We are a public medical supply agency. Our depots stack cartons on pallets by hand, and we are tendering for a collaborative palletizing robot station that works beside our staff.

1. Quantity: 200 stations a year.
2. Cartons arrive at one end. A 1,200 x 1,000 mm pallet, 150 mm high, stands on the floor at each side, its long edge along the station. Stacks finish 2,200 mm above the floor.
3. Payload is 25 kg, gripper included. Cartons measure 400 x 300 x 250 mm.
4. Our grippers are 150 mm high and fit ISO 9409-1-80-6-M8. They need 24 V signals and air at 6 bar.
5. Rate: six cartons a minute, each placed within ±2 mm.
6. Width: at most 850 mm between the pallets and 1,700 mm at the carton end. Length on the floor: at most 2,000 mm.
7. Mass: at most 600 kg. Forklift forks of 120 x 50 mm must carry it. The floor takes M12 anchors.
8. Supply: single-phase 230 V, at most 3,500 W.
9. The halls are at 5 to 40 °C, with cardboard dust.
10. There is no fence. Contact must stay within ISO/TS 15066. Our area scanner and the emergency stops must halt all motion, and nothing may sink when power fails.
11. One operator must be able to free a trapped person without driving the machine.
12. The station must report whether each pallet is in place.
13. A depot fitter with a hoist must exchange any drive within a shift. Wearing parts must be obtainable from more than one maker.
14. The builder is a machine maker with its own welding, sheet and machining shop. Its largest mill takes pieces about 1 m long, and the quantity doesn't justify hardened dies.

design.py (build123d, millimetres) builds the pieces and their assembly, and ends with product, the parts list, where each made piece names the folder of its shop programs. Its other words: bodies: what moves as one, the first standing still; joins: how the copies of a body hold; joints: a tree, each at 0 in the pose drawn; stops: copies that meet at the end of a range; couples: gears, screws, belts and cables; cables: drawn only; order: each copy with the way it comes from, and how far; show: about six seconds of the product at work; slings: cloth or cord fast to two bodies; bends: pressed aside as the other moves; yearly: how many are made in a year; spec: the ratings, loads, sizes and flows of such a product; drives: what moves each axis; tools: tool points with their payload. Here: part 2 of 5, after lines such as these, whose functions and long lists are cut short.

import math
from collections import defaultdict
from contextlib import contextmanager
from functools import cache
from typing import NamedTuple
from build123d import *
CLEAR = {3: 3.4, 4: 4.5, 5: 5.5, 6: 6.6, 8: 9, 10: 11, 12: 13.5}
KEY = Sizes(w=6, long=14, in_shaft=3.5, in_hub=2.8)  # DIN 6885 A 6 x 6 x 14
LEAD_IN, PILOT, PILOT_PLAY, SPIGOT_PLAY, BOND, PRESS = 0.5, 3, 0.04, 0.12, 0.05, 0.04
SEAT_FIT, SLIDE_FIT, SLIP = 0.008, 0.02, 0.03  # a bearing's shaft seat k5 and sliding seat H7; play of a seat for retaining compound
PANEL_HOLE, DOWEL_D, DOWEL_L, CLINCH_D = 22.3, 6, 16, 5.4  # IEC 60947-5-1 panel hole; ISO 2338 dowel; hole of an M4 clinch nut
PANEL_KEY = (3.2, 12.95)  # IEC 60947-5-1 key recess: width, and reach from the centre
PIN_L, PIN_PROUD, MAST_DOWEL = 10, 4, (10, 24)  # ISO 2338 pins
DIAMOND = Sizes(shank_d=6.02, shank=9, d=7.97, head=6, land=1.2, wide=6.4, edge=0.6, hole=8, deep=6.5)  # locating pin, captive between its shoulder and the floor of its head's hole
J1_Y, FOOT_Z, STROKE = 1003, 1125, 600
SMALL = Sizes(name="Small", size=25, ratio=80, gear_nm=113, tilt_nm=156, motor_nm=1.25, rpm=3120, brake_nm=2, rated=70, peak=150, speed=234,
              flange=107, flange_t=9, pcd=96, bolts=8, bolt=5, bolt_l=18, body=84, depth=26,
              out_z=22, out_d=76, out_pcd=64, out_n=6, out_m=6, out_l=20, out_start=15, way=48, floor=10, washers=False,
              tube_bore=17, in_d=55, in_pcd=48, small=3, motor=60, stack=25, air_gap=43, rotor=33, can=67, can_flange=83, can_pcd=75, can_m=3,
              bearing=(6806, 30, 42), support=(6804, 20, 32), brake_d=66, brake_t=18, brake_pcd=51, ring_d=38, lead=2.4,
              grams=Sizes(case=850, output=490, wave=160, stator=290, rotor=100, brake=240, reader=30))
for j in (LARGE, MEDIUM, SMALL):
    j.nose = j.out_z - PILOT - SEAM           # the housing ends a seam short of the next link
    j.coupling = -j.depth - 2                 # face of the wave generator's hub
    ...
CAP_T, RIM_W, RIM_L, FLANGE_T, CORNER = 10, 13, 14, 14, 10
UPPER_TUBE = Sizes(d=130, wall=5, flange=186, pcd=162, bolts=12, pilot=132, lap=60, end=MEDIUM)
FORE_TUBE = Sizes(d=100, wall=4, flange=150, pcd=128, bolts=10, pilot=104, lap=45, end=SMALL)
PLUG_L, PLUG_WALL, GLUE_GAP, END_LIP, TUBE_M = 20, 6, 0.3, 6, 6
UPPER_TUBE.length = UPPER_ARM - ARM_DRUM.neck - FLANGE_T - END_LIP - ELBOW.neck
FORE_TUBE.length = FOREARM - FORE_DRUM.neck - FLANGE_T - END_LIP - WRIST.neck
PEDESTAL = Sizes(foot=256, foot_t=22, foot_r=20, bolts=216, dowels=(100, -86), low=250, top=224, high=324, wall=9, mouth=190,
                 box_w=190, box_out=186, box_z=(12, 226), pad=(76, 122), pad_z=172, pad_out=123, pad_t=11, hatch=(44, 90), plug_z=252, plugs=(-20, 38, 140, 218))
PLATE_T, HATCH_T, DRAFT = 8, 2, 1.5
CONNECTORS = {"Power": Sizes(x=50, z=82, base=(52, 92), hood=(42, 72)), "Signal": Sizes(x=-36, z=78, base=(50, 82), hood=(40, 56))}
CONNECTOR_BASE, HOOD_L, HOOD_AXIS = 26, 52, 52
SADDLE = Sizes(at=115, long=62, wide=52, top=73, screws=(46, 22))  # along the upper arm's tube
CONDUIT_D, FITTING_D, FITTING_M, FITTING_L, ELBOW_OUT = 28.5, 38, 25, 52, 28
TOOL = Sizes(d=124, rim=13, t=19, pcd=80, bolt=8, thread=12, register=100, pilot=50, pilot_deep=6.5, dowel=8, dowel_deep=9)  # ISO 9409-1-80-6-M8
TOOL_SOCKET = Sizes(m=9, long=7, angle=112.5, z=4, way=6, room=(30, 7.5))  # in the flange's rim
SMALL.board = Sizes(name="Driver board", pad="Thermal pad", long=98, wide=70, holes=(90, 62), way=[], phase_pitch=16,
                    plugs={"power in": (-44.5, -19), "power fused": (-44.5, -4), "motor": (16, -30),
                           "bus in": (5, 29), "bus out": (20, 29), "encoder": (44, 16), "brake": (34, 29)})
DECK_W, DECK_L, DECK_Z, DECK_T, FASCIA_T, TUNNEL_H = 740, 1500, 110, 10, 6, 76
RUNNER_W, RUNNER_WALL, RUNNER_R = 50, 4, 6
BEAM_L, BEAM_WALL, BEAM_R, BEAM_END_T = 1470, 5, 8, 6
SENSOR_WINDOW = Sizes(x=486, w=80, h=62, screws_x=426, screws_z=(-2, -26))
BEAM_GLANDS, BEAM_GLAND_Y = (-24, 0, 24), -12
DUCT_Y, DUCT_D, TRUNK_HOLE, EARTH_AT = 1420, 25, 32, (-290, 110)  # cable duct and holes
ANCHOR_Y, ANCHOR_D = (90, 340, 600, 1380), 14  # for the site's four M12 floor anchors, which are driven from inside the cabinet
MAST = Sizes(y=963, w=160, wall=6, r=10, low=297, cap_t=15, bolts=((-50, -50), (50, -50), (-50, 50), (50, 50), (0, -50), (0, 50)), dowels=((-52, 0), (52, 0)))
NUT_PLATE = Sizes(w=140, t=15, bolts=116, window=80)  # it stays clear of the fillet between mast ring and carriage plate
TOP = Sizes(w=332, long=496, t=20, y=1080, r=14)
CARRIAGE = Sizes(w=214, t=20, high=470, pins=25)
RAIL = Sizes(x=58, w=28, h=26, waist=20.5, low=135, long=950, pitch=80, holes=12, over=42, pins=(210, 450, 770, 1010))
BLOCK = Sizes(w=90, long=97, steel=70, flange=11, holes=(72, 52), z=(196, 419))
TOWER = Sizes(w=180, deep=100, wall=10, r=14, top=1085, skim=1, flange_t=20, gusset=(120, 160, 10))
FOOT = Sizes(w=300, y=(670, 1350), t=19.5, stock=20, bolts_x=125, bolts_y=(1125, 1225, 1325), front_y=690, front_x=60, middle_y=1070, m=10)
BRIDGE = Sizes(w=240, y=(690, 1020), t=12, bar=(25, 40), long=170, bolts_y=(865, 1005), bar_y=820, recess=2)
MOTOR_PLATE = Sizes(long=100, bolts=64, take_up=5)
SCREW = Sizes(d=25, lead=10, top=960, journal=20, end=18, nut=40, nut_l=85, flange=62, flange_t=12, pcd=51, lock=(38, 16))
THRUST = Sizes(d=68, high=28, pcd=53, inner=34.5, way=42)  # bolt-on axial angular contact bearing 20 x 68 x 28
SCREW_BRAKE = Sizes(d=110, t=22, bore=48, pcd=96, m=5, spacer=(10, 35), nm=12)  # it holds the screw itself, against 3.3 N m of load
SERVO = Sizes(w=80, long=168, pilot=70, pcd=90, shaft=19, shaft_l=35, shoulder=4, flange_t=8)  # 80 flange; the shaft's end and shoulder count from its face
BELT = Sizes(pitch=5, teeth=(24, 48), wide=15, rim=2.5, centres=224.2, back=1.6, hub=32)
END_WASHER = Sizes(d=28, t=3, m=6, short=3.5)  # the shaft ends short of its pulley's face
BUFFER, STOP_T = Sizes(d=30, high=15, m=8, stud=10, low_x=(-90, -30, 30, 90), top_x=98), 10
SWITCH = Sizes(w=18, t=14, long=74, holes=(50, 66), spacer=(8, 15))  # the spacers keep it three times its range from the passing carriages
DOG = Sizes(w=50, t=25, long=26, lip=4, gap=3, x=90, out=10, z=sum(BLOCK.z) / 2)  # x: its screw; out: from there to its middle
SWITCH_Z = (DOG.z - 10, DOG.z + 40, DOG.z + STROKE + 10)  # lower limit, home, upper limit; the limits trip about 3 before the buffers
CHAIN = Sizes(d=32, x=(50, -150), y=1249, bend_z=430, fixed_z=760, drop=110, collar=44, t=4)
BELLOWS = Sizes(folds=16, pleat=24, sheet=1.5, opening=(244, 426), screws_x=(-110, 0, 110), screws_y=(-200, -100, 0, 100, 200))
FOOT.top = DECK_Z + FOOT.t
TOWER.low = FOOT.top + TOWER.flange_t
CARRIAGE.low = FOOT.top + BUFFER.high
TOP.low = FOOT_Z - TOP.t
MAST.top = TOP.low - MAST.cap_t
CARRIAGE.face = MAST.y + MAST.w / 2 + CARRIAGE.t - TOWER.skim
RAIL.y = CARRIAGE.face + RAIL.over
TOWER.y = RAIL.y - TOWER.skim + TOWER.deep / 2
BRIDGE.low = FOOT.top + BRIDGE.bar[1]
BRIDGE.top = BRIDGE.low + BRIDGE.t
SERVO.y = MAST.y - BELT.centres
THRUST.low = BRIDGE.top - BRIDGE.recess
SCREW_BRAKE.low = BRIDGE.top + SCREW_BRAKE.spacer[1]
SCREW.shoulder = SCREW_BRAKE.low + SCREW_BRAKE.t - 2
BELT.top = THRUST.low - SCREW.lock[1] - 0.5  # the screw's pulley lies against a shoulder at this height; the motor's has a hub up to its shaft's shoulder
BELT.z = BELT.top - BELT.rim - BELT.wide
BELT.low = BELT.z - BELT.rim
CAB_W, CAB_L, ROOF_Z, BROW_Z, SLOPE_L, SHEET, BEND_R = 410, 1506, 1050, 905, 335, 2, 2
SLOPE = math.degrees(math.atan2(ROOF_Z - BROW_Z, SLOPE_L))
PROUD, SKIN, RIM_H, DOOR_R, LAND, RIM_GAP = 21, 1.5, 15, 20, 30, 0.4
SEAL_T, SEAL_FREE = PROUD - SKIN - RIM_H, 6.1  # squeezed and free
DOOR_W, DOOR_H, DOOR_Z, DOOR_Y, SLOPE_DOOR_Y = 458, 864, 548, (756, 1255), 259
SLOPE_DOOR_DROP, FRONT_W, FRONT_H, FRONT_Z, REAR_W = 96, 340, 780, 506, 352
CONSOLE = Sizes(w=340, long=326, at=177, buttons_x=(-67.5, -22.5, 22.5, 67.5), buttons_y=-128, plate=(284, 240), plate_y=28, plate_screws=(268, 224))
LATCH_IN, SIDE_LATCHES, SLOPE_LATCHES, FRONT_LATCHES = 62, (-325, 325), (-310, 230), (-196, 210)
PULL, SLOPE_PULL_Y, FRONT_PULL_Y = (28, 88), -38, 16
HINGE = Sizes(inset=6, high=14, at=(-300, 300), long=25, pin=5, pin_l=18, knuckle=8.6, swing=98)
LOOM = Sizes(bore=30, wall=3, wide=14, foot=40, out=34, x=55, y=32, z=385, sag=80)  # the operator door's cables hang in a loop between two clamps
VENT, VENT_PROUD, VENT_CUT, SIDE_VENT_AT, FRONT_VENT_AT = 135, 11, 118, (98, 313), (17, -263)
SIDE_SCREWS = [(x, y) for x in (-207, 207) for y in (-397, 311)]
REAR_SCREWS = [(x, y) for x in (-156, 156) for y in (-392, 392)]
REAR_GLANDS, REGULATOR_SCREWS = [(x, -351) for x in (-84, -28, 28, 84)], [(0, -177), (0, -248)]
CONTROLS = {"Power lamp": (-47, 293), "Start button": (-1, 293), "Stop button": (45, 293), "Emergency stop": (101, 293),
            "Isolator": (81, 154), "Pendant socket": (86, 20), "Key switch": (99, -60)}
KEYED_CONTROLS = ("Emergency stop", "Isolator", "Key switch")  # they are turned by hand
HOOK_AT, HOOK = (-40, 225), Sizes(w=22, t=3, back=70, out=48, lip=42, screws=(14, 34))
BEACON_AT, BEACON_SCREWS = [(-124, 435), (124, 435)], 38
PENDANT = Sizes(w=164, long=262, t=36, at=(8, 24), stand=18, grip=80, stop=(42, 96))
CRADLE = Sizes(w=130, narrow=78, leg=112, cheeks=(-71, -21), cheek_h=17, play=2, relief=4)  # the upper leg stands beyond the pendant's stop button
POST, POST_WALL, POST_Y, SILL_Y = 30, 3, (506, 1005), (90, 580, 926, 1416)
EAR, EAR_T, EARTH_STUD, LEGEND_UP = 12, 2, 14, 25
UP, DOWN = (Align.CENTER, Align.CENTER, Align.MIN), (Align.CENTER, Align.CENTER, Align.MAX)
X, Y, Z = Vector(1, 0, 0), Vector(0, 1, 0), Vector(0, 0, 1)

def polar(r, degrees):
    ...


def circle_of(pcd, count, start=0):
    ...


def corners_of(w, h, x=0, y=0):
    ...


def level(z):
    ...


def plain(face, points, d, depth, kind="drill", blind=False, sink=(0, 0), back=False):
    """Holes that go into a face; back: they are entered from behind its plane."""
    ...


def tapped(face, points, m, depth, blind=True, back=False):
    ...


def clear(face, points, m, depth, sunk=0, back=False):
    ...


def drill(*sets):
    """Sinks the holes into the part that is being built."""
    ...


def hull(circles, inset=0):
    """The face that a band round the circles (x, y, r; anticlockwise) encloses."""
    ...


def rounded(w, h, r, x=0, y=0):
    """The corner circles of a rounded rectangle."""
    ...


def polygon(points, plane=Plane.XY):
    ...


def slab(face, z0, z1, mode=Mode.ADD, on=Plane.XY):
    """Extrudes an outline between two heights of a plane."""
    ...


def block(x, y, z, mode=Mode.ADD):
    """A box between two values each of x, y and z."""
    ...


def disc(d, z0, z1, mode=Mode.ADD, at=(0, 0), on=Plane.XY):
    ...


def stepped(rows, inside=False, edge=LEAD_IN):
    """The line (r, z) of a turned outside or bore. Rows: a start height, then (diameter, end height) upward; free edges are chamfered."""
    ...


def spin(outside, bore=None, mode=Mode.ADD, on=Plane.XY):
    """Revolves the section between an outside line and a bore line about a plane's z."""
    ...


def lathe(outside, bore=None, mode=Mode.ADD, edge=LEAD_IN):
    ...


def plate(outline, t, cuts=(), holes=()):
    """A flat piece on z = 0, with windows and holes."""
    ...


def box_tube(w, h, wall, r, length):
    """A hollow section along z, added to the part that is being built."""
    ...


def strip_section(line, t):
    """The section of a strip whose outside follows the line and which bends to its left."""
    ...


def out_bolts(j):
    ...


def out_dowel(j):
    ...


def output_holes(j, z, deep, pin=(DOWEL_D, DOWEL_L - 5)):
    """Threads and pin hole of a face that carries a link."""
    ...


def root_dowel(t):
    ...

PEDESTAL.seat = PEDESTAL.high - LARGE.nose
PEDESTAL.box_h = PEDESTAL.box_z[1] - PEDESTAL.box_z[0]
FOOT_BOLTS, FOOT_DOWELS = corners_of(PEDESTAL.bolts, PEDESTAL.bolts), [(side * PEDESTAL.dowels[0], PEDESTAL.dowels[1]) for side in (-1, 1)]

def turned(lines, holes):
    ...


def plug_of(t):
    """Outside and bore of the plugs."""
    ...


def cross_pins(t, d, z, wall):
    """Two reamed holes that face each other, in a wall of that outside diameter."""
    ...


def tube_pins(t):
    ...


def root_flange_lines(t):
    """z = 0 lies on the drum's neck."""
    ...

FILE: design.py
def root_flange_holes(t):
    return [clear(level(FLANGE_T), circle_of(t.pcd, t.bolts, 15), TUBE_M, FLANGE_T, 6.5), plain(level(0), root_dowel(t), DOWEL_D, 7, "ream", True, back=True),
            *cross_pins(t, plug_of(t)[0], FLANGE_T + t.lap - 14, PLUG_WALL)]


def end_ring_lines(t):
    """z = 0 lies on the tube's end; the spigot is that of a reducer's output."""
    plug, bore = plug_of(t)
    return (stepped([-t.lap, (plug, 0), (t.d, END_LIP), (t.end.out_d - SPIGOT_PLAY, END_LIP + PILOT)]),
            stepped([-t.lap, (bore, -PLUG_L), (t.end.way - 4, END_LIP + PILOT)], True))


def end_ring_holes(t):
    return [*output_holes(t.end, END_LIP + PILOT, t.end.out_l - t.end.floor + 2.5), *cross_pins(t, plug_of(t)[0], 14 - t.lap, PLUG_WALL)]


def make_upper_arm_flange(): return turned(root_flange_lines(UPPER_TUBE), root_flange_holes(UPPER_TUBE))
def make_forearm_flange(): return turned(root_flange_lines(FORE_TUBE), root_flange_holes(FORE_TUBE))
def make_upper_arm_end_ring(): return turned(end_ring_lines(UPPER_TUBE), end_ring_holes(UPPER_TUBE))
def make_forearm_end_ring(): return turned(end_ring_lines(FORE_TUBE), end_ring_holes(FORE_TUBE))


SADDLE_AXIS = Plane((0, 0, SADDLE.at), Z, X)


def upper_tube_holes():
    t, side = UPPER_TUBE, SADDLE_AXIS.offset(UPPER_TUBE.d / 2)
    return [plain(side, [(0, 0)], 22, t.wall + 2), tapped(side, corners_of(*SADDLE.screws), 4, t.wall + 2.5, False)]


def link_tube(t, holes=()):
    with BuildPart() as tube:
        disc(t.d, 0, t.length)
        disc(t.d - 2 * t.wall, 0, t.length, Mode.SUBTRACT)
        drill(*holes, *tube_pins(t))
    return tube.part


def make_upper_arm_tube(): return link_tube(UPPER_TUBE, upper_tube_holes())
def make_forearm_tube(): return link_tube(FORE_TUBE)


def saddle_holes():
    deep = SADDLE.top - 60
    return [tapped(level(SADDLE.top), [(0, 0)], FITTING_M, deep, False), clear(level(SADDLE.top), corners_of(*SADDLE.screws), 4, deep)]


def make_conduit_saddle():
    """Its origin lies on the tube's axis, which runs along x."""
    with BuildPart() as saddle:
        slab(hull(rounded(SADDLE.long, SADDLE.wide, 8)), UPPER_TUBE.d / 4, SADDLE.top)
        disc(UPPER_TUBE.d, -SADDLE.long, SADDLE.long, Mode.SUBTRACT, on=Plane.YZ)
        drill(*saddle_holes())
    return saddle.part


def fitting_barrel(start, end, on=Plane.XY):
    """The clamping sleeve of a conduit fitting."""
    spin([(FITTING_D / 2 - 2, start), (FITTING_D / 2 - 2, end - 24), (FITTING_D / 2, end - 22), (FITTING_D / 2, end - 6), (FITTING_D / 2 - 2.5, end)], on=on)


def make_straight_fitting():
    with BuildPart() as fitting:
        disc(FITTING_M, -7, 0)
        disc(21.6, -14, -7)  # lines the hole in the tube
        slab(polygon(circle_of(FITTING_D + 2, 6)), 0, 8)
        fitting_barrel(8, FITTING_L)
        disc(19.6, -14, FITTING_L, Mode.SUBTRACT)
        disc(CONDUIT_D + 0.5, FITTING_L - 20, FITTING_L, Mode.SUBTRACT)
    return fitting.part


def make_elbow_fitting():
    outlet = Plane((0, 0, ELBOW_OUT), Y, X)
    with BuildPart() as fitting:
        disc(FITTING_M, -9, 0)
        slab(polygon(circle_of(FITTING_D + 6, 6)), 0, 7)
        lathe([7, (FITTING_D + 2, ELBOW_OUT + FITTING_D / 2 + 1)], edge=1.5)
        fitting_barrel(0, FITTING_L + 10, outlet)
        disc(20, -9, ELBOW_OUT + 12, Mode.SUBTRACT)
        disc(19.6, 0, FITTING_L + 10, Mode.SUBTRACT, on=outlet)
        disc(CONDUIT_D + 0.5, FITTING_L - 10, FITTING_L + 10, Mode.SUBTRACT, on=outlet)
    return fitting.part


TOOL.face = TOOL.t - PILOT
SOCKET_FACE = Plane((*polar(TOOL.d / 2, TOOL_SOCKET.angle), TOOL_SOCKET.z), Z, (*polar(1, TOOL_SOCKET.angle), 0))


def tool_flange_lines():
    """z = 0 lies on the last output; the tool face looks up, and is closed."""
    room, deep = TOOL_SOCKET.room
    floor = TOOL.face - TOOL.pilot_deep
    inside = stepped([-PILOT, (SMALL.out_d, 0), (room, deep), (0, floor), (TOOL.pilot, TOOL.face)], True)
    return stepped([-PILOT, (TOOL.d, TOOL.rim - PILOT), (TOOL.register - SLIP, TOOL.face)], edge=1), inside


def tool_flange_holes():
    top, j, s = level(TOOL.face), SMALL, TOOL_SOCKET
    return [clear(top, out_bolts(j), j.out_m, TOOL.face, 6), plain(level(0), out_dowel(j), DOWEL_D, DIAMOND.shank + 1, "ream", True, back=True),
            tapped(top, circle_of(TOOL.pcd, 6, 30), TOOL.bolt, TOOL.thread), plain(top, [(TOOL.pcd / 2, 0)], TOOL.dowel, TOOL.dowel_deep, "ream", True),
            tapped(SOCKET_FACE, [(0, 0)], s.m, s.long + 2), plain(SOCKET_FACE, [(0, 0)], s.way, (TOOL.d - s.room[0]) / 2 + 1)]


def make_tool_flange(): return turned(tool_flange_lines(), tool_flange_holes())


def make_tool_socket():
    with BuildPart() as socket:
        lathe([-TOOL_SOCKET.long, (TOOL_SOCKET.m, 0), (TOOL_SOCKET.m + 2, 3)], edge=0.4)
        spin([(4, -1), (4, 3)], [(3, -1), (3, 3)], Mode.SUBTRACT)
    return socket.part


# ---------------------------------------------------------------- base
RUNNER_H, RUNNER_L = DECK_Z - DECK_T, DECK_L - FASCIA_T
RUNNER_X = (DECK_W - RUNNER_W) / 2
SILL_X = CAB_W / 2 - SHEET - POST / 2 - 1
TOWER_SCREWS = [(side * FOOT.bolts_x, y) for side in (-1, 1) for y in FOOT.bolts_y]
FOOT_SCREWS = [(side * x, y) for side in (-1, 1) for x, y in ((FOOT.front_x, FOOT.front_y), (FOOT.bolts_x, FOOT.middle_y))]
SILL_SCREWS = [(side * SILL_X, y) for side in (-1, 1) for y in SILL_Y]


def deck_parts():
    top = level(DECK_T)
    holes = [tapped(top, FOOT_SCREWS + TOWER_SCREWS, FOOT.m, DECK_T, False), tapped(top, SILL_SCREWS, 8, DECK_T, False), tapped(top, [EARTH_AT], 6, DECK_T, False),
             plain(top, [(0, y) for y in (DUCT_Y, *ANCHOR_Y)], DUCT_D, DECK_T)]
    return polygon(corners_of(DECK_W, RUNNER_L, 0, FASCIA_T + RUNNER_L / 2)), DECK_T, [], holes


def fascia_parts():
    a, b, c = RUNNER_W / 2 + 6, DECK_W / 2 - RUNNER_W, DECK_W / 2
    half = [(a, 0), (a, TUNNEL_H), (b, TUNNEL_H), (b, 0), (c, 0), (c, DECK_Z)]
    face = polygon(half + [(-x, z) for x, z in half[::-1]])
    return face.fillet_2d(4, face.vertices()), FASCIA_T, [], []


def beam_end_parts():
    cuts = [hull(rounded(32, 84, 3, 26, 0))]
    return hull(rounded(DECK_Z, DECK_Z, BEAM_R)), BEAM_END_T, cuts, [plain(level(BEAM_END_T), [(-18, 0)], 14, BEAM_END_T)]


def make_deck(): return plate(*deck_parts())
def make_fascia(): return plate(*fascia_parts())
def make_beam_end(): return plate(*beam_end_parts())


def section_piece(w, h, wall, r, length, holes=()):
    with BuildPart() as piece:
        box_tube(w, h, wall, r, length)
        drill(*holes)
    return piece.part


def runner_holes():
    """The cable duct and the ways to the anchors in its top, and the anchors' holes in its bottom."""
    top, bottom = (Plane((0, side * RUNNER_H / 2, DECK_L), -Z, Y * side) for side in (1, -1))
    return [plain(top, [(y, 0) for y in (DUCT_Y, *ANCHOR_Y)], DUCT_D, RUNNER_WALL), plain(bottom, [(y, 0) for y in ANCHOR_Y], ANCHOR_D, RUNNER_WALL)]


def make_side_runner(): return section_piece(RUNNER_W, RUNNER_H, RUNNER_WALL, RUNNER_R, RUNNER_L)
def make_centre_runner(): return section_piece(RUNNER_W, RUNNER_H, RUNNER_WALL, RUNNER_R, RUNNER_L, runner_holes())


BEAM_TUBE = BEAM_L - 2 * BEAM_END_T  # butt-welded from three lengths, which the mill can take
BEAM_SIDE = Plane((-DECK_Z / 2, 0, 0), Z, -X)  # toward the pallets
BEAM_TOP = Plane((0, DECK_Z / 2, 0), Z, Y)


def crossbeam_holes():
    return [plain(BEAM_SIDE, [(0, 0)], DUCT_D, BEAM_WALL), tapped(BEAM_TOP, [(x, BEAM_GLAND_Y) for x in BEAM_GLANDS], 12, BEAM_WALL, False)]


def sensor_window(side):
    return hull(rounded(SENSOR_WINDOW.w, SENSOR_WINDOW.h, 6, side * SENSOR_WINDOW.x))


def sensor_holes(side):
    return clear(BEAM_SIDE, [(side * SENSOR_WINDOW.screws_x, z) for z in SENSOR_WINDOW.screws_z], 4, BEAM_WALL)


def beam_length(start, end, windows, holes):
    """z = 0 is the station's middle."""
    with BuildPart() as beam:
        slab(hull(rounded(DECK_Z, DECK_Z, BEAM_R)), start, end)
        slab(hull(rounded(DECK_Z, DECK_Z, BEAM_R), BEAM_WALL), start, end, Mode.SUBTRACT)
        for window in windows:
            slab(window, -BEAM_WALL, 0, Mode.SUBTRACT, BEAM_SIDE)
        drill(*holes)
    return beam.part


def make_crossbeam(): return beam_length(-DECK_W / 2, DECK_W / 2, [], crossbeam_holes())
def make_left_outrigger(): return beam_length(-BEAM_TUBE / 2, -DECK_W / 2, [sensor_window(-1)], [sensor_holes(-1)])
def make_right_outrigger(): return beam_length(DECK_W / 2, BEAM_TUBE / 2, [sensor_window(1)], [sensor_holes(1)])


def sensor_threads():
    return tapped(level(0), [(0, side * 12) for side in (-1, 1)], 4, 9, False)


def make_pallet_sensor():
    """Photoelectric sensor on its bracket, which lies under z = 0."""
    with BuildPart() as sensor:
        block((-8, 62), (-17, 17), (-9, 0))
        block((26, 62), (-17, 17), (-26, -9))
        for x in (37, 52):
            disc(11, -2, 0, Mode.SUBTRACT, (x, 0))
        drill(sensor_threads())
    return sensor.part


# ---------------------------------------------------------------- lift below the bellows
TOWER.long = TOWER.top - TOWER.low
RAIL_HOLES = [RAIL.low + (RAIL.long - (RAIL.holes - 1) * RAIL.pitch) / 2 + k * RAIL.pitch for k in range(RAIL.holes)]
TOWER_FACE = Plane((0, TOWER.skim - TOWER.deep / 2, -TOWER.low), X, -Y)  # its y is the height above the floor
TOWER_SIDE = Plane((TOWER.w / 2, -TOWER.deep / 2, -TOWER.low), Y, X)
TOWER_BACK = Plane((0, TOWER.deep / 2, -TOWER.low), -X, Y)
STOP_SCREWS = corners_of(TOWER.w - TOWER.wall, 60)
SWITCH_FRONT = CARRIAGE.face + TOWER.skim + DOG.long + DOG.gap - (TOWER.y - TOWER.deep / 2)
CHAIN_SCREWS = [(x, CHAIN.fixed_z + 15) for x in (25, 60)]
BAR_X, BAR_L = (BRIDGE.w - BRIDGE.bar[0]) / 2, BRIDGE.y[1] - BRIDGE.y[0]
BRIDGE_SCREWS = [(side * BAR_X, y) for side in (-1, 1) for y in BRIDGE.bolts_y]
MOTOR_PLATE_SCREWS = corners_of(2 * BAR_X, MOTOR_PLATE.bolts)
NUT_SCREWS = [polar(SCREW.pcd / 2, a) for a in (0, 45, 135, 180, 225, 315)]
BUFFER.y = MAST.y + (MAST.w + CARRIAGE.t) / 2  # in line with the carriage plate
LOW_BUFFERS = [(x, BUFFER.y) for x in BUFFER.low_x]
TOP_BUFFERS = [(side * BUFFER.top_x, BUFFER.y - TOWER.y) for side in (-1, 1)]
RING_Z = MAST.low - MAST.cap_t
NUT_Z = RING_Z - NUT_PLATE.t
NUT_PLATE_SCREWS = corners_of(NUT_PLATE.bolts, NUT_PLATE.bolts)
BAR_SCREWS = [*BRIDGE.bolts_y, BRIDGE.bar_y, *(SERVO.y + side * MOTOR_PLATE.bolts / 2 for side in (-1, 1))]
BRAKE_SCREWS = circle_of(SCREW_BRAKE.pcd, 3, 30)
# The master rail and all four carriages are pushed against datum pins, whose holes are reamed in the set-up that mills their seats.
# The second rail is set from the master with a gauge, to the span that is measured on the carriages.
RAIL_PINS = [(RAIL.w / 2 + DOWEL_D / 2 - RAIL.x, z) for z in RAIL.pins]
BLOCK_PINS = [(side * (RAIL.x - BLOCK.w / 2 - DOWEL_D / 2), z + way * CARRIAGE.pins) for side in (-1, 1) for z in BLOCK.z for way in (-1, 1)]


def tower_holes():
    wall = TOWER.wall
    return [tapped(TOWER_FACE, [(side * RAIL.x, z) for side in (-1, 1) for z in RAIL_HOLES], 8, wall - TOWER.skim, False), plain(TOWER_FACE, RAIL_PINS, DOWEL_D, wall - TOWER.skim, "ream"),
            tapped(TOWER_SIDE, [(SWITCH_FRONT + y, z) for z in SWITCH_Z for y in SWITCH.holes], 4, wall, False),
            tapped(TOWER_BACK, CHAIN_SCREWS, 6, wall, False), tapped(level(TOWER.long), STOP_SCREWS, 5, 12)]


def make_tower():
    with BuildPart() as tower:
        box_tube(TOWER.w, TOWER.deep, TOWER.wall, TOWER.r, TOWER.long)
        block((-TOWER.w, TOWER.w), (-TOWER.deep, TOWER.skim - TOWER.deep / 2), (0, TOWER.long), Mode.SUBTRACT)  # seat of the rails
        drill(*tower_holes())
    return tower.part


def tower_foot_parts():
    """Nothing is welded to it: its ground face carries both the tower and the screw's bridge."""
    top = level(FOOT.t)
    holes = [clear(top, FOOT_SCREWS, FOOT.m, FOOT.t), clear(top, TOWER_SCREWS, FOOT.m, FOOT.t),
             tapped(top, LOW_BUFFERS + [(side * BAR_X, y) for side in (-1, 1) for y in BAR_SCREWS], 8, FOOT.t, False)]
    return hull(rounded(FOOT.w, FOOT.y[1] - FOOT.y[0], 12, 0, sum(FOOT.y) / 2)), FOOT.t, [hull(rounded(150, 280, 20, 0, 870)), hull(rounded(170, 170, 20, 0, 1225))], holes


def tower_flange_parts():
    """It ends behind the rails' seat, so that the cutter passes over it."""
    front, t = RAIL.y + 1, TOWER.flange_t
    return hull(rounded(FOOT.w, FOOT.y[1] - front, 12, 0, (FOOT.y[1] + front) / 2)), t, [hull(rounded(130, 50, 12, 0, TOWER.y))], [clear(level(t), TOWER_SCREWS, FOOT.m, t)]


def gusset_parts():
    w, h, t = TOWER.gusset
    return polygon([(12, 0), (w, 0), (w, 15), (15, h), (0, h), (0, 12)]), t, [], []


def stop_plate_parts():
    """Its two ears reach past the mast and carry the upper buffers."""
    top, ear, mast = level(STOP_T), BUFFER.d / 2 + 2, MAST.w / 2 + 4
    half = [(mast, MAST.y + mast - TOWER.y), (mast, TOP_BUFFERS[0][1] - ear), (BUFFER.top_x + ear, TOP_BUFFERS[0][1] - ear), (BUFFER.top_x + ear, TOWER.deep / 2)]
    face = polygon(half + [(-x, y) for x, y in half[::-1]])
    return face.fillet_2d(4, face.vertices()), STOP_T, [], [clear(top, STOP_SCREWS, 5, STOP_T), tapped(top, TOP_BUFFERS, BUFFER.m, STOP_T, False)]


THRUST_SCREWS = circle_of(THRUST.pcd, 4, 45)


def bridge_parts():
    """It floats on its four screws, which stand outside the mast and are tightened from above with the nut run down."""
    top, screw = level(BRIDGE.t), level(BRIDGE.t).shift_origin((0, MAST.y, BRIDGE.t))
    holes = [clear(top, BRIDGE_SCREWS, 8, BRIDGE.t), tapped(screw, THRUST_SCREWS, 6, BRIDGE.t, False), clear(screw, BRAKE_SCREWS, SCREW_BRAKE.m, BRIDGE.t),
             plain(screw, [(0, 0)], THRUST.way, BRIDGE.t)]
    return hull(rounded(BRIDGE.w, BRIDGE.long, 8, 0, BRIDGE.y[1] - BRIDGE.long / 2)), BRIDGE.t, [], holes


def make_drive_bridge():
    blank = plate(*bridge_parts())
    with BuildPart() as bridge:
        add(blank)
        disc(THRUST.d + PILOT_PLAY, BRIDGE.t - BRIDGE.recess, BRIDGE.t, Mode.SUBTRACT, (0, MAST.y))  # seat of the bearing
    return bridge.part


def motor_plate_parts():
    top = level(BRIDGE.t)
    holes = [tapped(top, circle_of(SERVO.pcd, 4, 45), 6, BRIDGE.t, False), plain(top, [(0, 0)], SERVO.pilot, BRIDGE.t, "bore")]
    return hull(rounded(BRIDGE.w + 6, MOTOR_PLATE.long, 8)), BRIDGE.t, [], holes


def take_up_slots():
    """The plate slides on them to tension the belt, or to let it off."""
    return [hull([(x, y + side * MOTOR_PLATE.take_up, CLEAR[8] / 2) for side in (-1, 1)]) for x, y in MOTOR_PLATE_SCREWS]


def make_motor_plate():
    outline, t, _, holes = motor_plate_parts()
    return plate(outline, t, take_up_slots(), holes)


def bar_holes(places=BAR_SCREWS):
    return [clear(Plane((0, BRIDGE.bar[1] / 2, 0), Z, Y), [(BRIDGE.y[1] - y, 0) for y in places], 8, BRIDGE.bar[1])]


def make_bridge_bar():
    with BuildPart() as bar:
        Box(*BRIDGE.bar, BAR_L, align=UP)
        drill(*bar_holes())
    return bar.part


def nut_plate_parts():
    """It is machined by itself and screwed under the mast's ring, where peel shims set it square"""
    t = NUT_PLATE.t
    return hull(rounded(NUT_PLATE.w, NUT_PLATE.w, MAST.r)), t, [], [tapped(level(t), NUT_SCREWS, 6, t, False), plain(level(t), [(0, 0)], SCREW.nut, t, "bore"), clear(level(t), NUT_PLATE_SCREWS, 8, t)]


def mast_ring_parts():
    t = MAST.cap_t
    return hull(rounded(MAST.w, MAST.w, MAST.r)), t, [], [tapped(level(0), NUT_PLATE_SCREWS, 8, t, False, back=True), plain(level(t), [(0, 0)], NUT_PLATE.window, t)]


def mast_cap_parts():
    top, t = level(MAST.cap_t), MAST.cap_t
    return hull(rounded(MAST.w, MAST.w, MAST.r)), t, [hull(rounded(50, 50, 12))], [tapped(top, MAST.bolts, 10, t, False), plain(top, MAST.dowels, MAST_DOWEL[0], t, "ream")]

def block_screws(x, z):
    return corners_of(*BLOCK.holes, x, z)


CARRIAGE_PADS = [(CARRIAGE.low, BLOCK.z[0] + 52), (BLOCK.z[1] - 52, CARRIAGE.high)]  # milled seats of the carriages


def carriage_parts():
    seat = CARRIAGE.t - TOWER.skim
    points = [p for side in (-1, 1) for z in BLOCK.z for p in block_screws(side * RAIL.x, z)]
    clamping = [(side * DOG.x, DOG.z) for side in (-1, 1)]  # they hold it on the mill, and one then takes the switch dog
    outline = hull(rounded(CARRIAGE.w, CARRIAGE.high - CARRIAGE.low, 8, 0, (CARRIAGE.high + CARRIAGE.low) / 2))
    return outline, CARRIAGE.t, [], [tapped(level(seat), points, 8, seat, False), clear(level(CARRIAGE.t), clamping, 8, CARRIAGE.t),
                                     plain(level(seat), BLOCK_PINS, DOWEL_D, PIN_L - PIN_PROUD + 1, "ream", True)]


def make_carriage_plate():
    blank = plate(*carriage_parts())
    with BuildPart() as piece:
        add(blank)
        for pad in CARRIAGE_PADS:
            block((-CARRIAGE.w, CARRIAGE.w), pad, (CARRIAGE.t - TOWER.skim, CARRIAGE.t), Mode.SUBTRACT)
    return piece.part


DOG.step = CARRIAGE.w / 2 - DOG.x - DOG.out


def dog_thread():
    return tapped(level(0), [(-DOG.out, 0)], 8, 14, back=True)


def make_switch_dog():
    """The steel target of the lift's three proximity switches; its lip lies against the carriage plate's edge."""
    with BuildPart() as dog:
        block((-DOG.w / 2, DOG.w / 2), (-DOG.t / 2, DOG.t / 2), (-DOG.lip, DOG.long))
        block((-DOG.w / 2, DOG.step), (-DOG.t / 2, DOG.t / 2), (-DOG.lip, 0), Mode.SUBTRACT)
        drill(dog_thread())
    return dog.part


def collar_faces():
    """The edges of the top plate, with the places of the bellows' screws."""
    mid = TOP.t / 2 + 2
    return [(Plane(way * half + Z * mid, Z.cross(way), way), [(p, 0) for p in places])
            for way, half, places in ((X, TOP.w / 2, BELLOWS.screws_y), (-X, TOP.w / 2, BELLOWS.screws_y), (Y, TOP.long / 2, BELLOWS.screws_x), (-Y, TOP.long / 2, BELLOWS.screws_x))]


HOOD_Y = J1_Y + PEDESTAL.box_out + PLATE_T + HOOD_AXIS
CHAIN_TOP_SCREWS = [(CHAIN.x[0] + CHAIN.collar / 2 + 18, CHAIN.y - TOP.y + y) for y in (-13, 13)]


def top_plate_parts():
    top = level(TOP.t)
    mast, arm = (top.shift_origin((0, y - TOP.y, TOP.t)) for y in (MAST.y, J1_Y))
    holes = [clear(mast, MAST.bolts, 10, TOP.t, 10.5), tapped(arm, FOOT_BOLTS, 12, TOP.t, False), plain(arm, FOOT_DOWELS, DOWEL_D, DOWEL_L - 6, "ream", True),
             plain(mast, MAST.dowels, MAST_DOWEL[0], TOP.t, "ream"), plain(top, [(c.x, HOOD_Y - TOP.y) for c in CONNECTORS.values()], TRUNK_HOLE, TOP.t), tapped(top, CHAIN_TOP_SCREWS, 6, TOP.t, False),
             *(tapped(face, points, 4, 8) for face, points in collar_faces())]
    return hull(rounded(TOP.w, TOP.long, TOP.r)), TOP.t, [], holes


def make_tower_foot(): return plate(*tower_foot_parts())
def make_gusset(): return plate(*gusset_parts())
def make_stop_plate(): return plate(*stop_plate_parts())
def make_tower_flange(): return plate(*tower_flange_parts())
def make_mast_ring(): return plate(*mast_ring_parts())
def make_nut_plate(): return plate(*nut_plate_parts())
def make_mast_cap(): return plate(*mast_cap_parts())
def make_top_plate(): return plate(*top_plate_parts())
def make_mast(): return section_piece(MAST.w, MAST.w, MAST.wall, MAST.r, MAST.top - MAST.low)


def rail_section(play):
    """Across the rail, with its ball tracks."""
    w, waist, h = RAIL.w / 2 + play, RAIL.waist / 2 + play, RAIL.h + play
    half = [(w, 0), (w, 8 + play), (waist, 11 + play), (waist, 17 - play), (w, 20 - play), (w, h - 2), (w - 2, h)]
    return polygon(half + [(-x, z) for x, z in half[::-1]])


def rail_holes():
    return plain(level(RAIL.h), [(0, z) for z in RAIL_HOLES], CLEAR[8], RAIL.h, sink=(14, 12))


def make_rail():
    with BuildPart() as rail:
        slab(rail_section(0), -RAIL.low - RAIL.long, -RAIL.low, on=Plane.XZ)
        chamfer(rail.faces().sort_by(Axis.Y)[-1].edges(), 0.8)  # the carriages run on here
        drill(rail_holes())
    return rail.part


def block_holes():
    return clear(level(RAIL.over), block_screws(0, 0), 8, BLOCK.flange)


def make_carriage():
    with BuildPart() as carriage:
        block((-BLOCK.w / 2, BLOCK.w / 2), (-BLOCK.steel / 2, BLOCK.steel / 2), (RAIL.over - BLOCK.flange, RAIL.over))
        block((-29, 29), (-BLOCK.long / 2, BLOCK.long / 2), (6, RAIL.over - 1))
        slab(rail_section(0.05), -BLOCK.long, BLOCK.long, Mode.SUBTRACT, Plane.XZ)
        drill(block_holes())
    return carriage.part


SHAFT_END = BELT.low + END_WASHER.short
PULLEY_KEY_Z, BRAKE_KEY_Z = (SHAFT_END + BELT.top) / 2, SCREW.shoulder - 12


def key_seat(d, z):
    """The floor of a keyway in a shaft along z."""
    return Plane((d / 2 - KEY.in_shaft, 0, z), Z, X)


def key_outline():
    return hull([(side * (KEY.long - KEY.w) / 2, 0, KEY.w / 2) for side in (-1, 1)])


def make_key():
    return plate(key_outline(), KEY.w)


def keyed_bore(d, z0, z1):
    disc(d + SLIDE_FIT, z0, z1, Mode.SUBTRACT)
    block((0, d / 2 + KEY.in_hub), (-KEY.w / 2, KEY.w / 2), (z0, z1), Mode.SUBTRACT)


def end_thread(z):
    return tapped(level(z), [(0, 0)], END_WASHER.m, 16, back=True)


def make_ball_screw():
    s = SCREW
    with BuildPart() as screw:
        lathe([SHAFT_END, (s.end, BELT.top), (s.journal - 0.01, s.shoulder), (s.d, s.top)])
        for d, z in ((s.end, PULLEY_KEY_Z), (s.journal, BRAKE_KEY_Z)):
            slab(key_outline(), 0, KEY.w, Mode.SUBTRACT, key_seat(d, z))
        drill(end_thread(SHAFT_END))
    return screw.part


def screw_brake_threads():
    return tapped(level(0), BRAKE_SCREWS, SCREW_BRAKE.m, 15, back=True)


def make_screw_brake():
    b = SCREW_BRAKE
    with BuildPart() as body:
        lathe([0, (b.d, 3), (b.d - 2, 8), (b.d, b.t)], [0, (b.bore, b.t)])
        drill(screw_brake_threads())
    return body.part


def make_screw_brake_hub():
    """The lock nut clamps it between the bearing and the screw's shoulder."""
    low, high = THRUST.low + THRUST.high - SCREW_BRAKE.low, SCREW.shoulder - SCREW_BRAKE.low
    with BuildPart() as hub:
        lathe([low, (32, 1), (SCREW_BRAKE.bore - 1, high)])
        keyed_bore(SCREW.journal, low, high)
    return hub.part


def make_brake_spacer():
    d, long = SCREW_BRAKE.spacer
    return plate(Face(Wire.make_circle(d / 2)), long, [Face(Wire.make_circle(SCREW_BRAKE.m / 2 + 0.15))])


def nut_holes():
    return clear(level(-SCREW.flange_t), NUT_SCREWS, 6, SCREW.flange_t, back=True)


def make_ball_nut():
    s = SCREW
    with BuildPart() as nut:
        lathe([-s.flange_t, (s.flange, 0), (s.nut - PILOT_PLAY, s.nut_l - s.flange_t)], [-s.flange_t, (s.d + 0.2, s.nut_l - s.flange_t)])
        drill(nut_holes())
    return nut.part


def thrust_holes():
    return clear(level(THRUST.high), THRUST_SCREWS, 6, THRUST.high)


def make_screw_bearing():
    t = THRUST
    with BuildPart() as ring:
        lathe([0, (t.d, t.high)], [0, (t.way, 1), (t.inner + 0.2, t.high - 1), (t.way, t.high)], edge=0.3)
        drill(thrust_holes())
    return ring.part


def make_bearing_sleeve():
    with BuildPart() as rings:
        lathe([0, (THRUST.inner, THRUST.high)], [0, (SCREW.journal, THRUST.high)], edge=0.3)
    return rings.part


def make_lock_nut():
    d, high = SCREW.lock
    with BuildPart() as nut:
        lathe([0, (d, high)], [0, (SCREW.journal, high)])
        with PolarLocations(d / 2, 4):
            Box(4, 4, high, align=UP, mode=Mode.SUBTRACT)
    return nut.part


def pulley_r(teeth):
    return teeth * BELT.pitch / math.tau - 0.57


def pulley(teeth, bore, hub_l=0):
    r, high = pulley_r(teeth), BELT.wide + BELT.rim
    hub = [(BELT.hub, high + hub_l)] if hub_l else []
    with BuildPart() as wheel:
        lathe([-BELT.rim, (2 * r + 6, -1), (2 * r, BELT.wide + 1), (2 * r + 6, high), *hub], edge=0.3)
        with Locations((0, 0, -1)), PolarLocations(r - 0.6, teeth):
            Cylinder(1.5, BELT.wide + 2, align=UP, mode=Mode.SUBTRACT)
        keyed_bore(bore, -BELT.rim, high + hub_l)
    return wheel.part


def make_end_washer():
    return plate(Face(Wire.make_circle(END_WASHER.d / 2)), END_WASHER.t, [Face(Wire.make_circle(CLEAR[END_WASHER.m] / 2))])


def make_motor_pulley(): return pulley(BELT.teeth[0], SERVO.shaft, BRIDGE.top - SERVO.shoulder - BELT.top)
def make_screw_pulley(): return pulley(BELT.teeth[1], SCREW.end)


def make_belt():
    wheels = [(0, y, pulley_r(teeth)) for y, teeth in zip((SERVO.y, MAST.y), BELT.teeth)]
    return plate(hull(wheels, -BELT.back), BELT.wide, [hull(wheels, -0.02)])


def servo_holes():
    return clear(level(SERVO.flange_t), circle_of(SERVO.pcd, 4, 45), 6, SERVO.flange_t)


def make_lift_motor():
    s = SERVO
    with BuildPart() as motor:
        slab(hull(rounded(s.w, s.w, 6)), 0, s.long - 26)
        with Locations((0, 0, s.flange_t)), PolarLocations(s.pcd / 2 + 4, 4, 45):
            Cylinder(10.5, s.long, align=UP, mode=Mode.SUBTRACT)
        lathe([-3, (s.pilot - PILOT_PLAY, s.long)])
        block((-14, 14), (-s.w / 2 - 14, 0), (s.long - 70, s.long - 10))  # plugs
        disc(s.shaft + 3.2, -3, 30, Mode.SUBTRACT)
        drill(servo_holes())
    return motor.part


def make_lift_motor_shaft():
    s = SERVO
    with BuildPart() as shaft:
        lathe([-s.shaft_l, (s.shaft, -s.shoulder), (s.shaft + 3, 29.8)])
        slab(key_outline(), 0, KEY.w, Mode.SUBTRACT, key_seat(s.shaft, PULLEY_KEY_Z - BRIDGE.top))
        drill(end_thread(-s.shaft_l))
    return shaft.part


def make_buffer():
    with BuildPart() as buffer:
        lathe([-BUFFER.stud, (BUFFER.m, 0), (BUFFER.d, BUFFER.high)])
    return buffer.part


def switch_holes():
    return clear(level(SWITCH.t), [(y, 0) for y in SWITCH.holes], 4, SWITCH.t)


def make_limit_switch():
    with BuildPart() as switch:
        block((0, SWITCH.long), (-SWITCH.w / 2, SWITCH.w / 2), (0, SWITCH.t))
        chamfer(switch.edges().filter_by(Axis.X), 1)
        drill(switch_holes())
    return switch.part


def make_switch_spacer():
    d, long = SWITCH.spacer
    return plate(Face(Wire.make_circle(d / 2)), long, [Face(Wire.make_circle(CLEAR[4] / 2))])


@cache
def cable_bush(hole, long):
    """It grips in a hole of its nominal size; its collar lies on z = 0."""
    with BuildPart() as bush:
        lathe([-long, (hole, 0), (hole + 6, 2)], [-long, (hole - 5, 2)])
    return bush.part


def make_duct_bush(): return cable_bush(DUCT_D, DECK_T)
def make_trunk_bush(): return cable_bush(TRUNK_HOLE, TOP.t)


CHAIN.back = TOWER.y + TOWER.deep / 2 - CHAIN.y


def chain_holes():
    return [clear(level(TOP.low - 4), [(x, y + TOP.y - CHAIN.y) for x, y in CHAIN_TOP_SCREWS], 6, 4, back=True),
            clear(Plane((0, CHAIN.back + 4, 0), -X, Y), CHAIN_SCREWS, 6, 4)]


def chain_collar(x, z):
    disc(CHAIN.collar, z, z + 30, at=(x, 0))
    disc(CHAIN.d + 2, z, z + 30, Mode.SUBTRACT, (x, 0))


def make_upper_chain_bracket():
    c = CHAIN
    side = c.x[0] + c.collar / 2
    with BuildPart() as bracket:
        block((side - 2, side + c.t), (-22, 22), (TOP.low - c.drop, TOP.low))
        block((side, side + 28), (-22, 22), (TOP.low - c.t, TOP.low))
        chain_collar(c.x[0], TOP.low - c.drop)
        drill(chain_holes()[0])
    return bracket.part


def make_lower_chain_bracket():
    c = CHAIN
    with BuildPart() as bracket:
        block((c.x[1] - 6, -12), (c.back, c.back + c.t), (c.fixed_z, c.fixed_z + 30))
        block((c.x[1] - 6, c.x[1] + 6), (c.back, 2 - c.collar / 2), (c.fixed_z, c.fixed_z + 30))
        chain_collar(c.x[1], c.fixed_z)
        drill(chain_holes()[1])
    return bracket.part


BELLOWS_SCREWS = corners_of(BELLOWS.opening[0] + 16, 340)


def bellows_holes():
    """z = 0 lies on the roof."""
    lift = TOP.low - ROOF_Z
    return [clear(level(BELLOWS.sheet), BELLOWS_SCREWS, 4, BELLOWS.sheet),
            *(clear(Plane(face.origin + Z * lift, face.x_dir, face.z_dir).offset(BELLOWS.sheet), points, 4, BELLOWS.sheet) for face, points in collar_faces())]


def crease(deep, inset):
    """A fold's line round the bellows, with mitred corners."""
    corners = rounded(TOP.w - 2 * deep, TOP.long - 2 * deep, TOP.r)
    return [Vector(x, y) + Vector(*polar(r - inset, 90 * k + a)) for k, (x, y, r) in enumerate(corners, -1) for a in (0, 45, 90)]


def make_bellows():
    """Drawn folded; at the top of the stroke its pleats are 85% open."""
    b, lift = BELLOWS, TOP.low - ROOF_Z
    circles = rounded(TOP.w, TOP.long, TOP.r)
    folds = [(b.sheet + k * (lift - b.sheet) / (2 * b.folds), b.pleat * (k % 2)) for k in range(2 * b.folds + 1)]
    with BuildPart() as bellows:
        for inset, mode in ((-b.sheet, Mode.ADD), (4, Mode.SUBTRACT)):
            loft([polygon(crease(deep, inset), level(z)) for z, deep in folds], ruled=True, mode=mode)
        slab(hull(circles, -b.sheet) - hull(rounded(*b.opening, 10)), 0, b.sheet)
        slab(hull(circles, -b.sheet) - hull(circles), lift, lift + TOP.t - 1)
        drill(*bellows_holes())
    return bellows.part


# ---------------------------------------------------------------- cabinet
INNER_W = CAB_W - 2 * SHEET
SLOPE_FACE = Plane((0, 0, BROW_Z), X, (0, -math.sin(math.radians(SLOPE)), math.cos(math.radians(SLOPE))))
FRONT_FACE, ROOF_FACE, REAR_FACE = Plane((0, 0, FRONT_Z), X, -Y), level(ROOF_Z), Plane((0, CAB_L, DOOR_Z), -X, Y)
ROOF_LINE = [(CAB_L, ROOF_Z), (SLOPE_L, ROOF_Z), (0, BROW_Z), (0, DECK_Z)]
SIDE_DOOR, FRONT_DOOR = rounded(DOOR_W, DOOR_H, DOOR_R), rounded(FRONT_W, FRONT_H, DOOR_R)
REAR_PANEL, CONSOLE_PANEL = rounded(REAR_W, DOOR_H, DOOR_R), rounded(CONSOLE.w, CONSOLE.long, DOOR_R)
_right, _top = DOOR_W / 2 - DOOR_R - 2, DOOR_H / 2 - DOOR_R
SLOPE_DOOR = [(_right, -_top, DOOR_R), (_right, _top, DOOR_R), (SLOPE_DOOR_DROP / math.tan(math.radians(SLOPE)) - _right, _top, DOOR_R),
              (-_right, _top - SLOPE_DOOR_DROP, DOOR_R), (-_right, -_top, DOOR_R)]  # its operator end lies at -x
LEFT_DOOR = [(-x, y, r) for x, y, r in SLOPE_DOOR[::-1]]


def opening(circles, x=0, y=0):
    """The frame's opening behind a door."""
    mid = [sum(c[k] for c in circles) / len(circles) for k in (0, 1)]
    pull = LAND - DOOR_R / 2
    return hull([(x + a - math.copysign(pull, a - mid[0]), y + b - math.copysign(pull, b - mid[1]), r / 2) for a, b, r in circles])


def side_frame_parts():
    """It is welded to the roof corner to corner; the cabinet's long edges are sharp, not rounded"""
    r, tilt = BEND_R + SHEET, math.radians(SLOPE)
    corners = [(CAB_L - 1, DECK_Z + 1, 1), (CAB_L - 1, ROOF_Z - 1, 1), (SLOPE_L + r * math.tan(tilt / 2), ROOF_Z - r, r), (r, BROW_Z - r * math.tan(math.pi / 4 - tilt / 2), r), (1, DECK_Z + 1, 1)]
    return hull(corners), SHEET, [opening(SLOPE_DOOR, SLOPE_DOOR_Y, DOOR_Z), *(opening(SIDE_DOOR, y, DOOR_Z) for y in DOOR_Y)], []


def rear_wall_parts():
    return polygon(corners_of(INNER_W, ROOF_Z - SHEET - DECK_Z, 0, (ROOF_Z - SHEET + DECK_Z) / 2 - DOOR_Z)), SHEET, [opening(REAR_PANEL)], []


def make_side_frame(): return plate(*side_frame_parts())
def make_rear_wall(): return plate(*rear_wall_parts())


def beacon_screws(x, y):
    return corners_of(BEACON_SCREWS, BEACON_SCREWS, x, y)


ROOF_NUTS = [(x, y + TOP.y) for x, y in BELLOWS_SCREWS] + [p for at in BEACON_AT for p in beacon_screws(*at)]


def roof_holes():
    return [plain(ROOF_FACE, ROOF_NUTS, CLINCH_D, SHEET), plain(ROOF_FACE, BEACON_AT, 12, SHEET)]


def folded(line, t, wide, windows=(), holes=()):
    """A bent strip across x; the line gives its outside as (y, z)."""
    with BuildPart() as piece:
        slab(strip_section(line, t), -wide / 2, wide / 2, on=Plane.YZ)
        for face, window in windows:
            slab(window, -t, 0, Mode.SUBTRACT, face)
        drill(*holes)
    return piece.part


def roof_parts():
    windows = [(FRONT_FACE, opening(FRONT_DOOR)), (SLOPE_FACE, hull(CONSOLE_PANEL, 10).moved(Pos(0, CONSOLE.at))), (ROOF_FACE, hull(rounded(*BELLOWS.opening, 10, 0, TOP.y)))]
    return ROOF_LINE, SHEET, INNER_W, windows, roof_holes()


def make_roof(): return folded(*roof_parts())


POST_L, SILL_L = ROOF_Z - SHEET - DECK_Z - POST, CAB_L - 2 * SHEET - 2


def make_post(): return section_piece(POST, POST, POST_WALL, POST_WALL + 1, POST_L)


def sill_holes():
    """The same seen from either end."""
    return [clear(Plane((POST / 2 + 1, POST_WALL, 0), Z, Y), [(y - SHEET - 1, 0) for y in SILL_Y], 8, POST_WALL)]


def make_sill():
    with BuildPart() as angle:
        slab(polygon([(0, 0), (POST, 0), (POST, POST_WALL), (POST_WALL, POST_WALL), (POST_WALL, POST), (0, POST)]), 0, SILL_L)
        drill(*sill_holes())
    return angle.part


# Doors and panels: a flat skin on a rim of bent flat bar. Their latches lie toward +x.
def rim(circles):
    low = min(y - r for _, y, r in circles)
    with BuildPart() as band:
        slab(hull(circles), 0, RIM_H)
        slab(hull(circles, SKIN), 0, RIM_H, Mode.SUBTRACT)
        block((-RIM_GAP / 2, RIM_GAP / 2), (low - 1, low + 3), (0, RIM_H), Mode.SUBTRACT)  # butt seam
    return band.part


def door_seal(circles):
    return plate(hull(circles, -0.5), SEAL_FREE, [hull(circles, 9.5)])


def edge_of(circles):
    return max(x + r for x, _, r in circles)


def latch_places(circles, heights):
    return [(edge_of(circles) - LATCH_IN, y) for y in heights]


def latch_section(play=0):
    """Round with two flats, so that the latch can't turn in its door."""
    return (Face(Wire.make_circle((22 + play) / 2)) & polygon(corners_of(30, 20 + play))).face()


def door_parts(circles, latches, pull_y, vent=None, holes=()):
    cuts = [hull(rounded(PULL[0] - 5, PULL[1] - 6, 1, *latch_places(circles, [pull_y])[0]))] + ([vent_cut(vent)] if vent else [])
    return hull(circles), SKIN, cuts + [latch_section(0.3).moved(Pos(*p)) for p in latch_places(circles, latches)], list(holes)


def vent_cut(at):
    return hull(rounded(VENT_CUT, VENT_CUT, 1, *at))


LEFT_VENT_AT = (-SIDE_VENT_AT[0], SIDE_VENT_AT[1])
HOOK_SCREWS = [(HOOK_AT[0], HOOK_AT[1] - y) for y in HOOK.screws]


def side_door_parts(): return door_parts(SIDE_DOOR, SIDE_LATCHES, 0)
def left_door_parts(): return door_parts(LEFT_DOOR, SLOPE_LATCHES, SLOPE_PULL_Y, LEFT_VENT_AT)


def keyed_hole():
    return (Face(Wire.make_circle(PANEL_HOLE / 2)) + polygon(corners_of(*PANEL_KEY, 0, PANEL_KEY[1] / 2))).face()


def front_door_parts():
    """Seen from inside, so that its latches lie toward +x."""
    turn = lambda points: [(-x, y) for x, y in points]
    round_holes = turn(p for name, p in CONTROLS.items() if name not in KEYED_CONTROLS)
    outline, t, cuts, holes = door_parts(FRONT_DOOR, FRONT_LATCHES, FRONT_PULL_Y, turn([FRONT_VENT_AT])[0],
                                         [plain(level(SKIN), round_holes, PANEL_HOLE, SKIN), plain(level(SKIN), turn(HOOK_SCREWS), CLINCH_D, SKIN)])
    return outline, t, cuts + [keyed_hole().moved(Pos(*p)) for p in turn(CONTROLS[name] for name in KEYED_CONTROLS)], holes


def right_panel_parts():
    return hull(SLOPE_DOOR), SKIN, [vent_cut(SIDE_VENT_AT)], [clear(level(SKIN), SIDE_SCREWS, 8, SKIN)]


def rear_panel_parts():
    top = level(SKIN)
    return hull(REAR_PANEL), SKIN, [], [clear(top, REAR_SCREWS, 8, SKIN), plain(top, REAR_GLANDS, 20.5, SKIN), clear(top, REGULATOR_SCREWS, 5, SKIN)]


CONSOLE_BUTTONS = [(x, CONSOLE.buttons_y) for x in CONSOLE.buttons_x]
PLATE_SCREWS = corners_of(*CONSOLE.plate_screws)
CRADLE_SCREWS = [(PENDANT.at[0], y) for y in (-30, 50)]


def console_parts():
    top = level(SKIN)
    cut = hull(rounded(CONSOLE.plate[0] - 40, CONSOLE.plate[1] - 40, 4, 0, CONSOLE.plate_y))
    return hull(CONSOLE_PANEL), SKIN, [cut], [plain(top, CONSOLE_BUTTONS, PANEL_HOLE, SKIN), plain(top, [(x, y + CONSOLE.plate_y) for x, y in PLATE_SCREWS], CLINCH_D, SKIN)]


def blanking_plate_parts():
    top = level(SHEET)
    return hull(rounded(*CONSOLE.plate, 5)), SHEET, [], [clear(top, PLATE_SCREWS, 4, SHEET), plain(top, CRADLE_SCREWS, CLINCH_D, SHEET)]


def make_side_door(): return plate(*side_door_parts())
def make_left_door(): return plate(*left_door_parts())
def make_front_door(): return plate(*front_door_parts())
def make_right_panel(): return plate(*right_panel_parts())
def make_rear_panel(): return plate(*rear_panel_parts())
def make_console_panel(): return plate(*console_parts())
def make_blanking_plate(): return plate(*blanking_plate_parts())
def make_side_rim(): return rim(SIDE_DOOR)
def make_sloped_rim(): return rim(SLOPE_DOOR)
def make_front_rim(): return rim(FRONT_DOOR)
def make_rear_rim(): return rim(REAR_PANEL)
def make_console_rim(): return rim(CONSOLE_PANEL)
def make_side_seal(): return door_seal(SIDE_DOOR)
def make_sloped_seal(): return door_seal(SLOPE_DOOR)
def make_front_seal(): return door_seal(FRONT_DOOR)
def make_rear_seal(): return door_seal(REAR_PANEL)


def hook_parts():
    """z = 0 lies on the door and y points up."""
    h = HOOK
    line = [(h.lip - h.back, h.out), (-h.back, h.out), (-h.back, 0), (0, 0)]
    return line, h.t, h.w, [], [clear(level(0), [(0, -y) for y in h.screws], 4, h.t, back=True)]


def cradle_parts():
    """z = 0 lies on the blanking plate; the pendant's grip lies on the web, its head on the upper leg and its foot against the lower leg."""
    low, high = PENDANT.at[1] - PENDANT.long / 2 - SHEET, PENDANT.at[1] + CRADLE.leg
    line = [(low, PENDANT.stand + 22), (low, 0), (high, 0), (high, PENDANT.stand + SHEET)]
    return line, SHEET, CRADLE.w, [], [clear(level(0), [(x - PENDANT.at[0], y + CONSOLE.plate_y) for x, y in CRADLE_SCREWS], 4, SHEET, back=True)]


def make_cable_hook(): return folded(*hook_parts())


CRADLE.cheek_x = PENDANT.grip / 2 + CRADLE.play + SHEET


def make_pendant_cradle():
    """Two cheeks are folded up from its web, beside the pendant's grip; below them it is narrow, to pass the pendant's lead."""
    strip, c = folded(*cradle_parts()), CRADLE
    cheeks = strip_section([(-c.cheek_x, c.cheek_h), (-c.cheek_x, 0), (c.cheek_x, 0), (c.cheek_x, c.cheek_h)], SHEET)
    with BuildPart() as cradle:
        add(strip)
        for side in (-1, 1):
            block((side * c.narrow / 2, side * c.w), (-PENDANT.long, c.cheeks[1] + c.relief), (0, PENDANT.long), Mode.SUBTRACT)
        slab(cheeks, -c.cheeks[1], -c.cheeks[0], on=Plane.XZ)
    return cradle.part


@cache
def hinge_leaf(on_door, hand):
    """Concealed lift-off hinge: the pin lies along z, the door along +x and the outside toward hand * y.."""
    h = HINGE
    skin = PROUD - SKIN - h.high
    with BuildPart() as leaf:
        if on_door:
            disc(h.knuckle, 0, h.long)
            block((0, 20), (0, hand * skin), (0, h.long))
            disc(h.pin + 0.1, 0, h.long, Mode.SUBTRACT)
        else:
            lathe([-h.long, (h.knuckle, 0), (h.pin, h.pin_l)])
            block((0, 22), (-3, 3), (-h.long, -1))
            block((14, 22), (-hand * h.high, 0), (-h.long, -1))
    return leaf.part


def barbs(w, h, t=SKIN):
    """Two catches on the walls of a body that is pushed through a sheet."""
    for side in (-1, 1):
        slab(polygon([(side * (w / 2 - 0.5), -t), (side * (w / 2 + 0.7), -t), (side * (w / 2 - 0.5), -t - 5)]), -h / 2, h / 2, on=Plane.XZ)


LATCH_DEEP, CAM_T, CAM_L, CAM_RAMP, SPINDLE = PROUD + SHEET, 4, 45, 3.4, 12


def make_latch_body():
    with BuildPart() as body:
        slab(hull(rounded(29, 36, 3)), 0, 4)
        slab(latch_section(), 2 - LATCH_DEEP, 0)
        barbs(22, 4)
        disc(SPINDLE + 0.1, -LATCH_DEEP, 4, Mode.SUBTRACT)
        disc(17.2, 0, 4, Mode.SUBTRACT)
    return body.part


def make_latch_spindle():
    with BuildPart() as spindle:
        lathe([-LATCH_DEEP, (SPINDLE, 0), (17, 3.5)])
        block((-4, 4), (-4, 4), (0.3 - LATCH_DEEP - CAM_T, -LATCH_DEEP))
        block((-1.5, 1.5), (-5, 5), (1, 4), Mode.SUBTRACT)
        drill(spindle_thread())
    return spindle.part


def spindle_thread():
    return tapped(level(0.3 - LATCH_DEEP - CAM_T), [(0, 0)], 5, 10, back=True)


def make_latch_cam():
    with BuildPart() as cam:
        slab(hull([(0, 0, 9.5), (CAM_L - 9, 0, 9)]), 0, CAM_T)
        slab(polygon(corners_of(8.05, 8.05)), 0, CAM_T, Mode.SUBTRACT)
        for side in (-1, 1):  # ramps that draw the door onto its seal
            slab(polygon([(side * 1, CAM_T), (side * 10, CAM_T - CAM_RAMP), (side * 10, CAM_T)]), 12, CAM_L, Mode.SUBTRACT, Plane.YZ)
    return cam.part


def make_door_pull():
    w, h = PULL
    with BuildPart() as pull:
        slab(hull(rounded(w, h, 2)), 0, 2)
        slab(hull(rounded(w - 5.4, h - 6.4, 1.5)), -14, 0)
        barbs(w - 5.4, 30)
        slab(hull(rounded(w - 8.4, h - 9.4, 1)), -12.5, 2, Mode.SUBTRACT)
    return pull.part


FAN_SCREWS = corners_of(82.5, 82.5)


def make_vent_grille():
    cut = VENT_CUT - 0.4
    with BuildPart() as grille:
        slab(hull(rounded(VENT, VENT, 3)), 0, VENT_PROUD)
        chamfer(grille.edges().group_by(Axis.Z)[-1], 2)
        slab(hull(rounded(cut, cut, 1.5)), -14, 0)
        barbs(cut, 40)
        slab(hull(rounded(cut - 4, cut - 4, 1)), -11, 0, Mode.SUBTRACT)  # room of the filter mat
        disc(86, -14, -11, Mode.SUBTRACT)
        with Locations((0, 0, VENT_PROUD / 2)), GridLocations(1, 10.4, 1, 11):
            Box(cut - 6, 4.6, VENT_PROUD + 7, rotation=(-25, 0, 0), mode=Mode.SUBTRACT)  # louvres
        for p in FAN_SCREWS:
            disc(10, -14, -3, at=p)
        drill(grille_threads())
    return grille.part


def grille_threads():
    return tapped(level(-14), FAN_SCREWS, 4, 11, False, True)


def fan_holes():
    return clear(level(25), FAN_SCREWS, 4, 25)


def make_fan():
    with BuildPart() as fan:
        slab(hull(rounded(92, 92, 4)), 0, 25)
        disc(87, 0, 25, Mode.SUBTRACT)
        disc(36, 2, 25)
        with Locations((0, 0, 23.5)), PolarLocations(31, 4):
            Box(28, 3, 3)
        with Locations((0, 0, 12)), PolarLocations(29, 7):
            Box(25, 20, 1.2, rotation=(40, 0, 0))
        drill(fan_holes())
    return fan.part


def make_panel_post():
    with BuildPart() as post:
        lathe([0, (14, PROUD - SKIN)], [0, (8, PROUD - SKIN)])
    return post.part


def make_cup_washer():
    with BuildPart() as washer:
        spin([(14, 0), (14, 1), (11, 5), (8.5, 5)], [(4.3, 0), (4.3, 2), (7.5, 2), (8, 5)])
    return washer.part


@cache
def weld_stud():
    with BuildPart() as stud:
        lathe([0, (12, 4), (6, EARTH_STUD)], edge=0.4)
        slab(polygon(circle_of(11.5, 6)), 4, 9)
    return stud.part


def make_loom_clamp():
    """The loom runs along its y."""
    c = LOOM
    with BuildPart() as clamp:
        block((-c.foot / 2, c.foot / 2), (-c.foot / 2, c.foot / 2), (0, c.wall))
        block((-c.wide / 2, c.wide / 2), (-c.wide / 2, c.wide / 2), (0, c.out))
        for d, mode in ((c.bore + 2 * c.wall, Mode.ADD), (c.bore, Mode.SUBTRACT)):
            disc(d, -c.wide / 2, c.wide / 2, mode, (0, c.out), Plane.XZ)
    return clamp.part


def make_legend_plate():
    return plate(hull(rounded(27, 14, 1)), 1.5)


def make_clinch_nut():
    with BuildPart() as nut:
        spin([(CLINCH_D / 2, -0.9), (CLINCH_D / 2, 0), (3.95, 0), (3.95, 2)], [(2, -0.9), (2, 2)])
    return nut.part


# Panel controls: the head's thread goes through the sheet into its contact block.
def key_lug():
    """It stands in the panel hole's recess, so that the control can't turn."""
    block((0.1 - PANEL_KEY[0] / 2, PANEL_KEY[0] / 2 - 0.1), (0, PANEL_KEY[1] - 0.2), (0.1 - SKIN, 0))
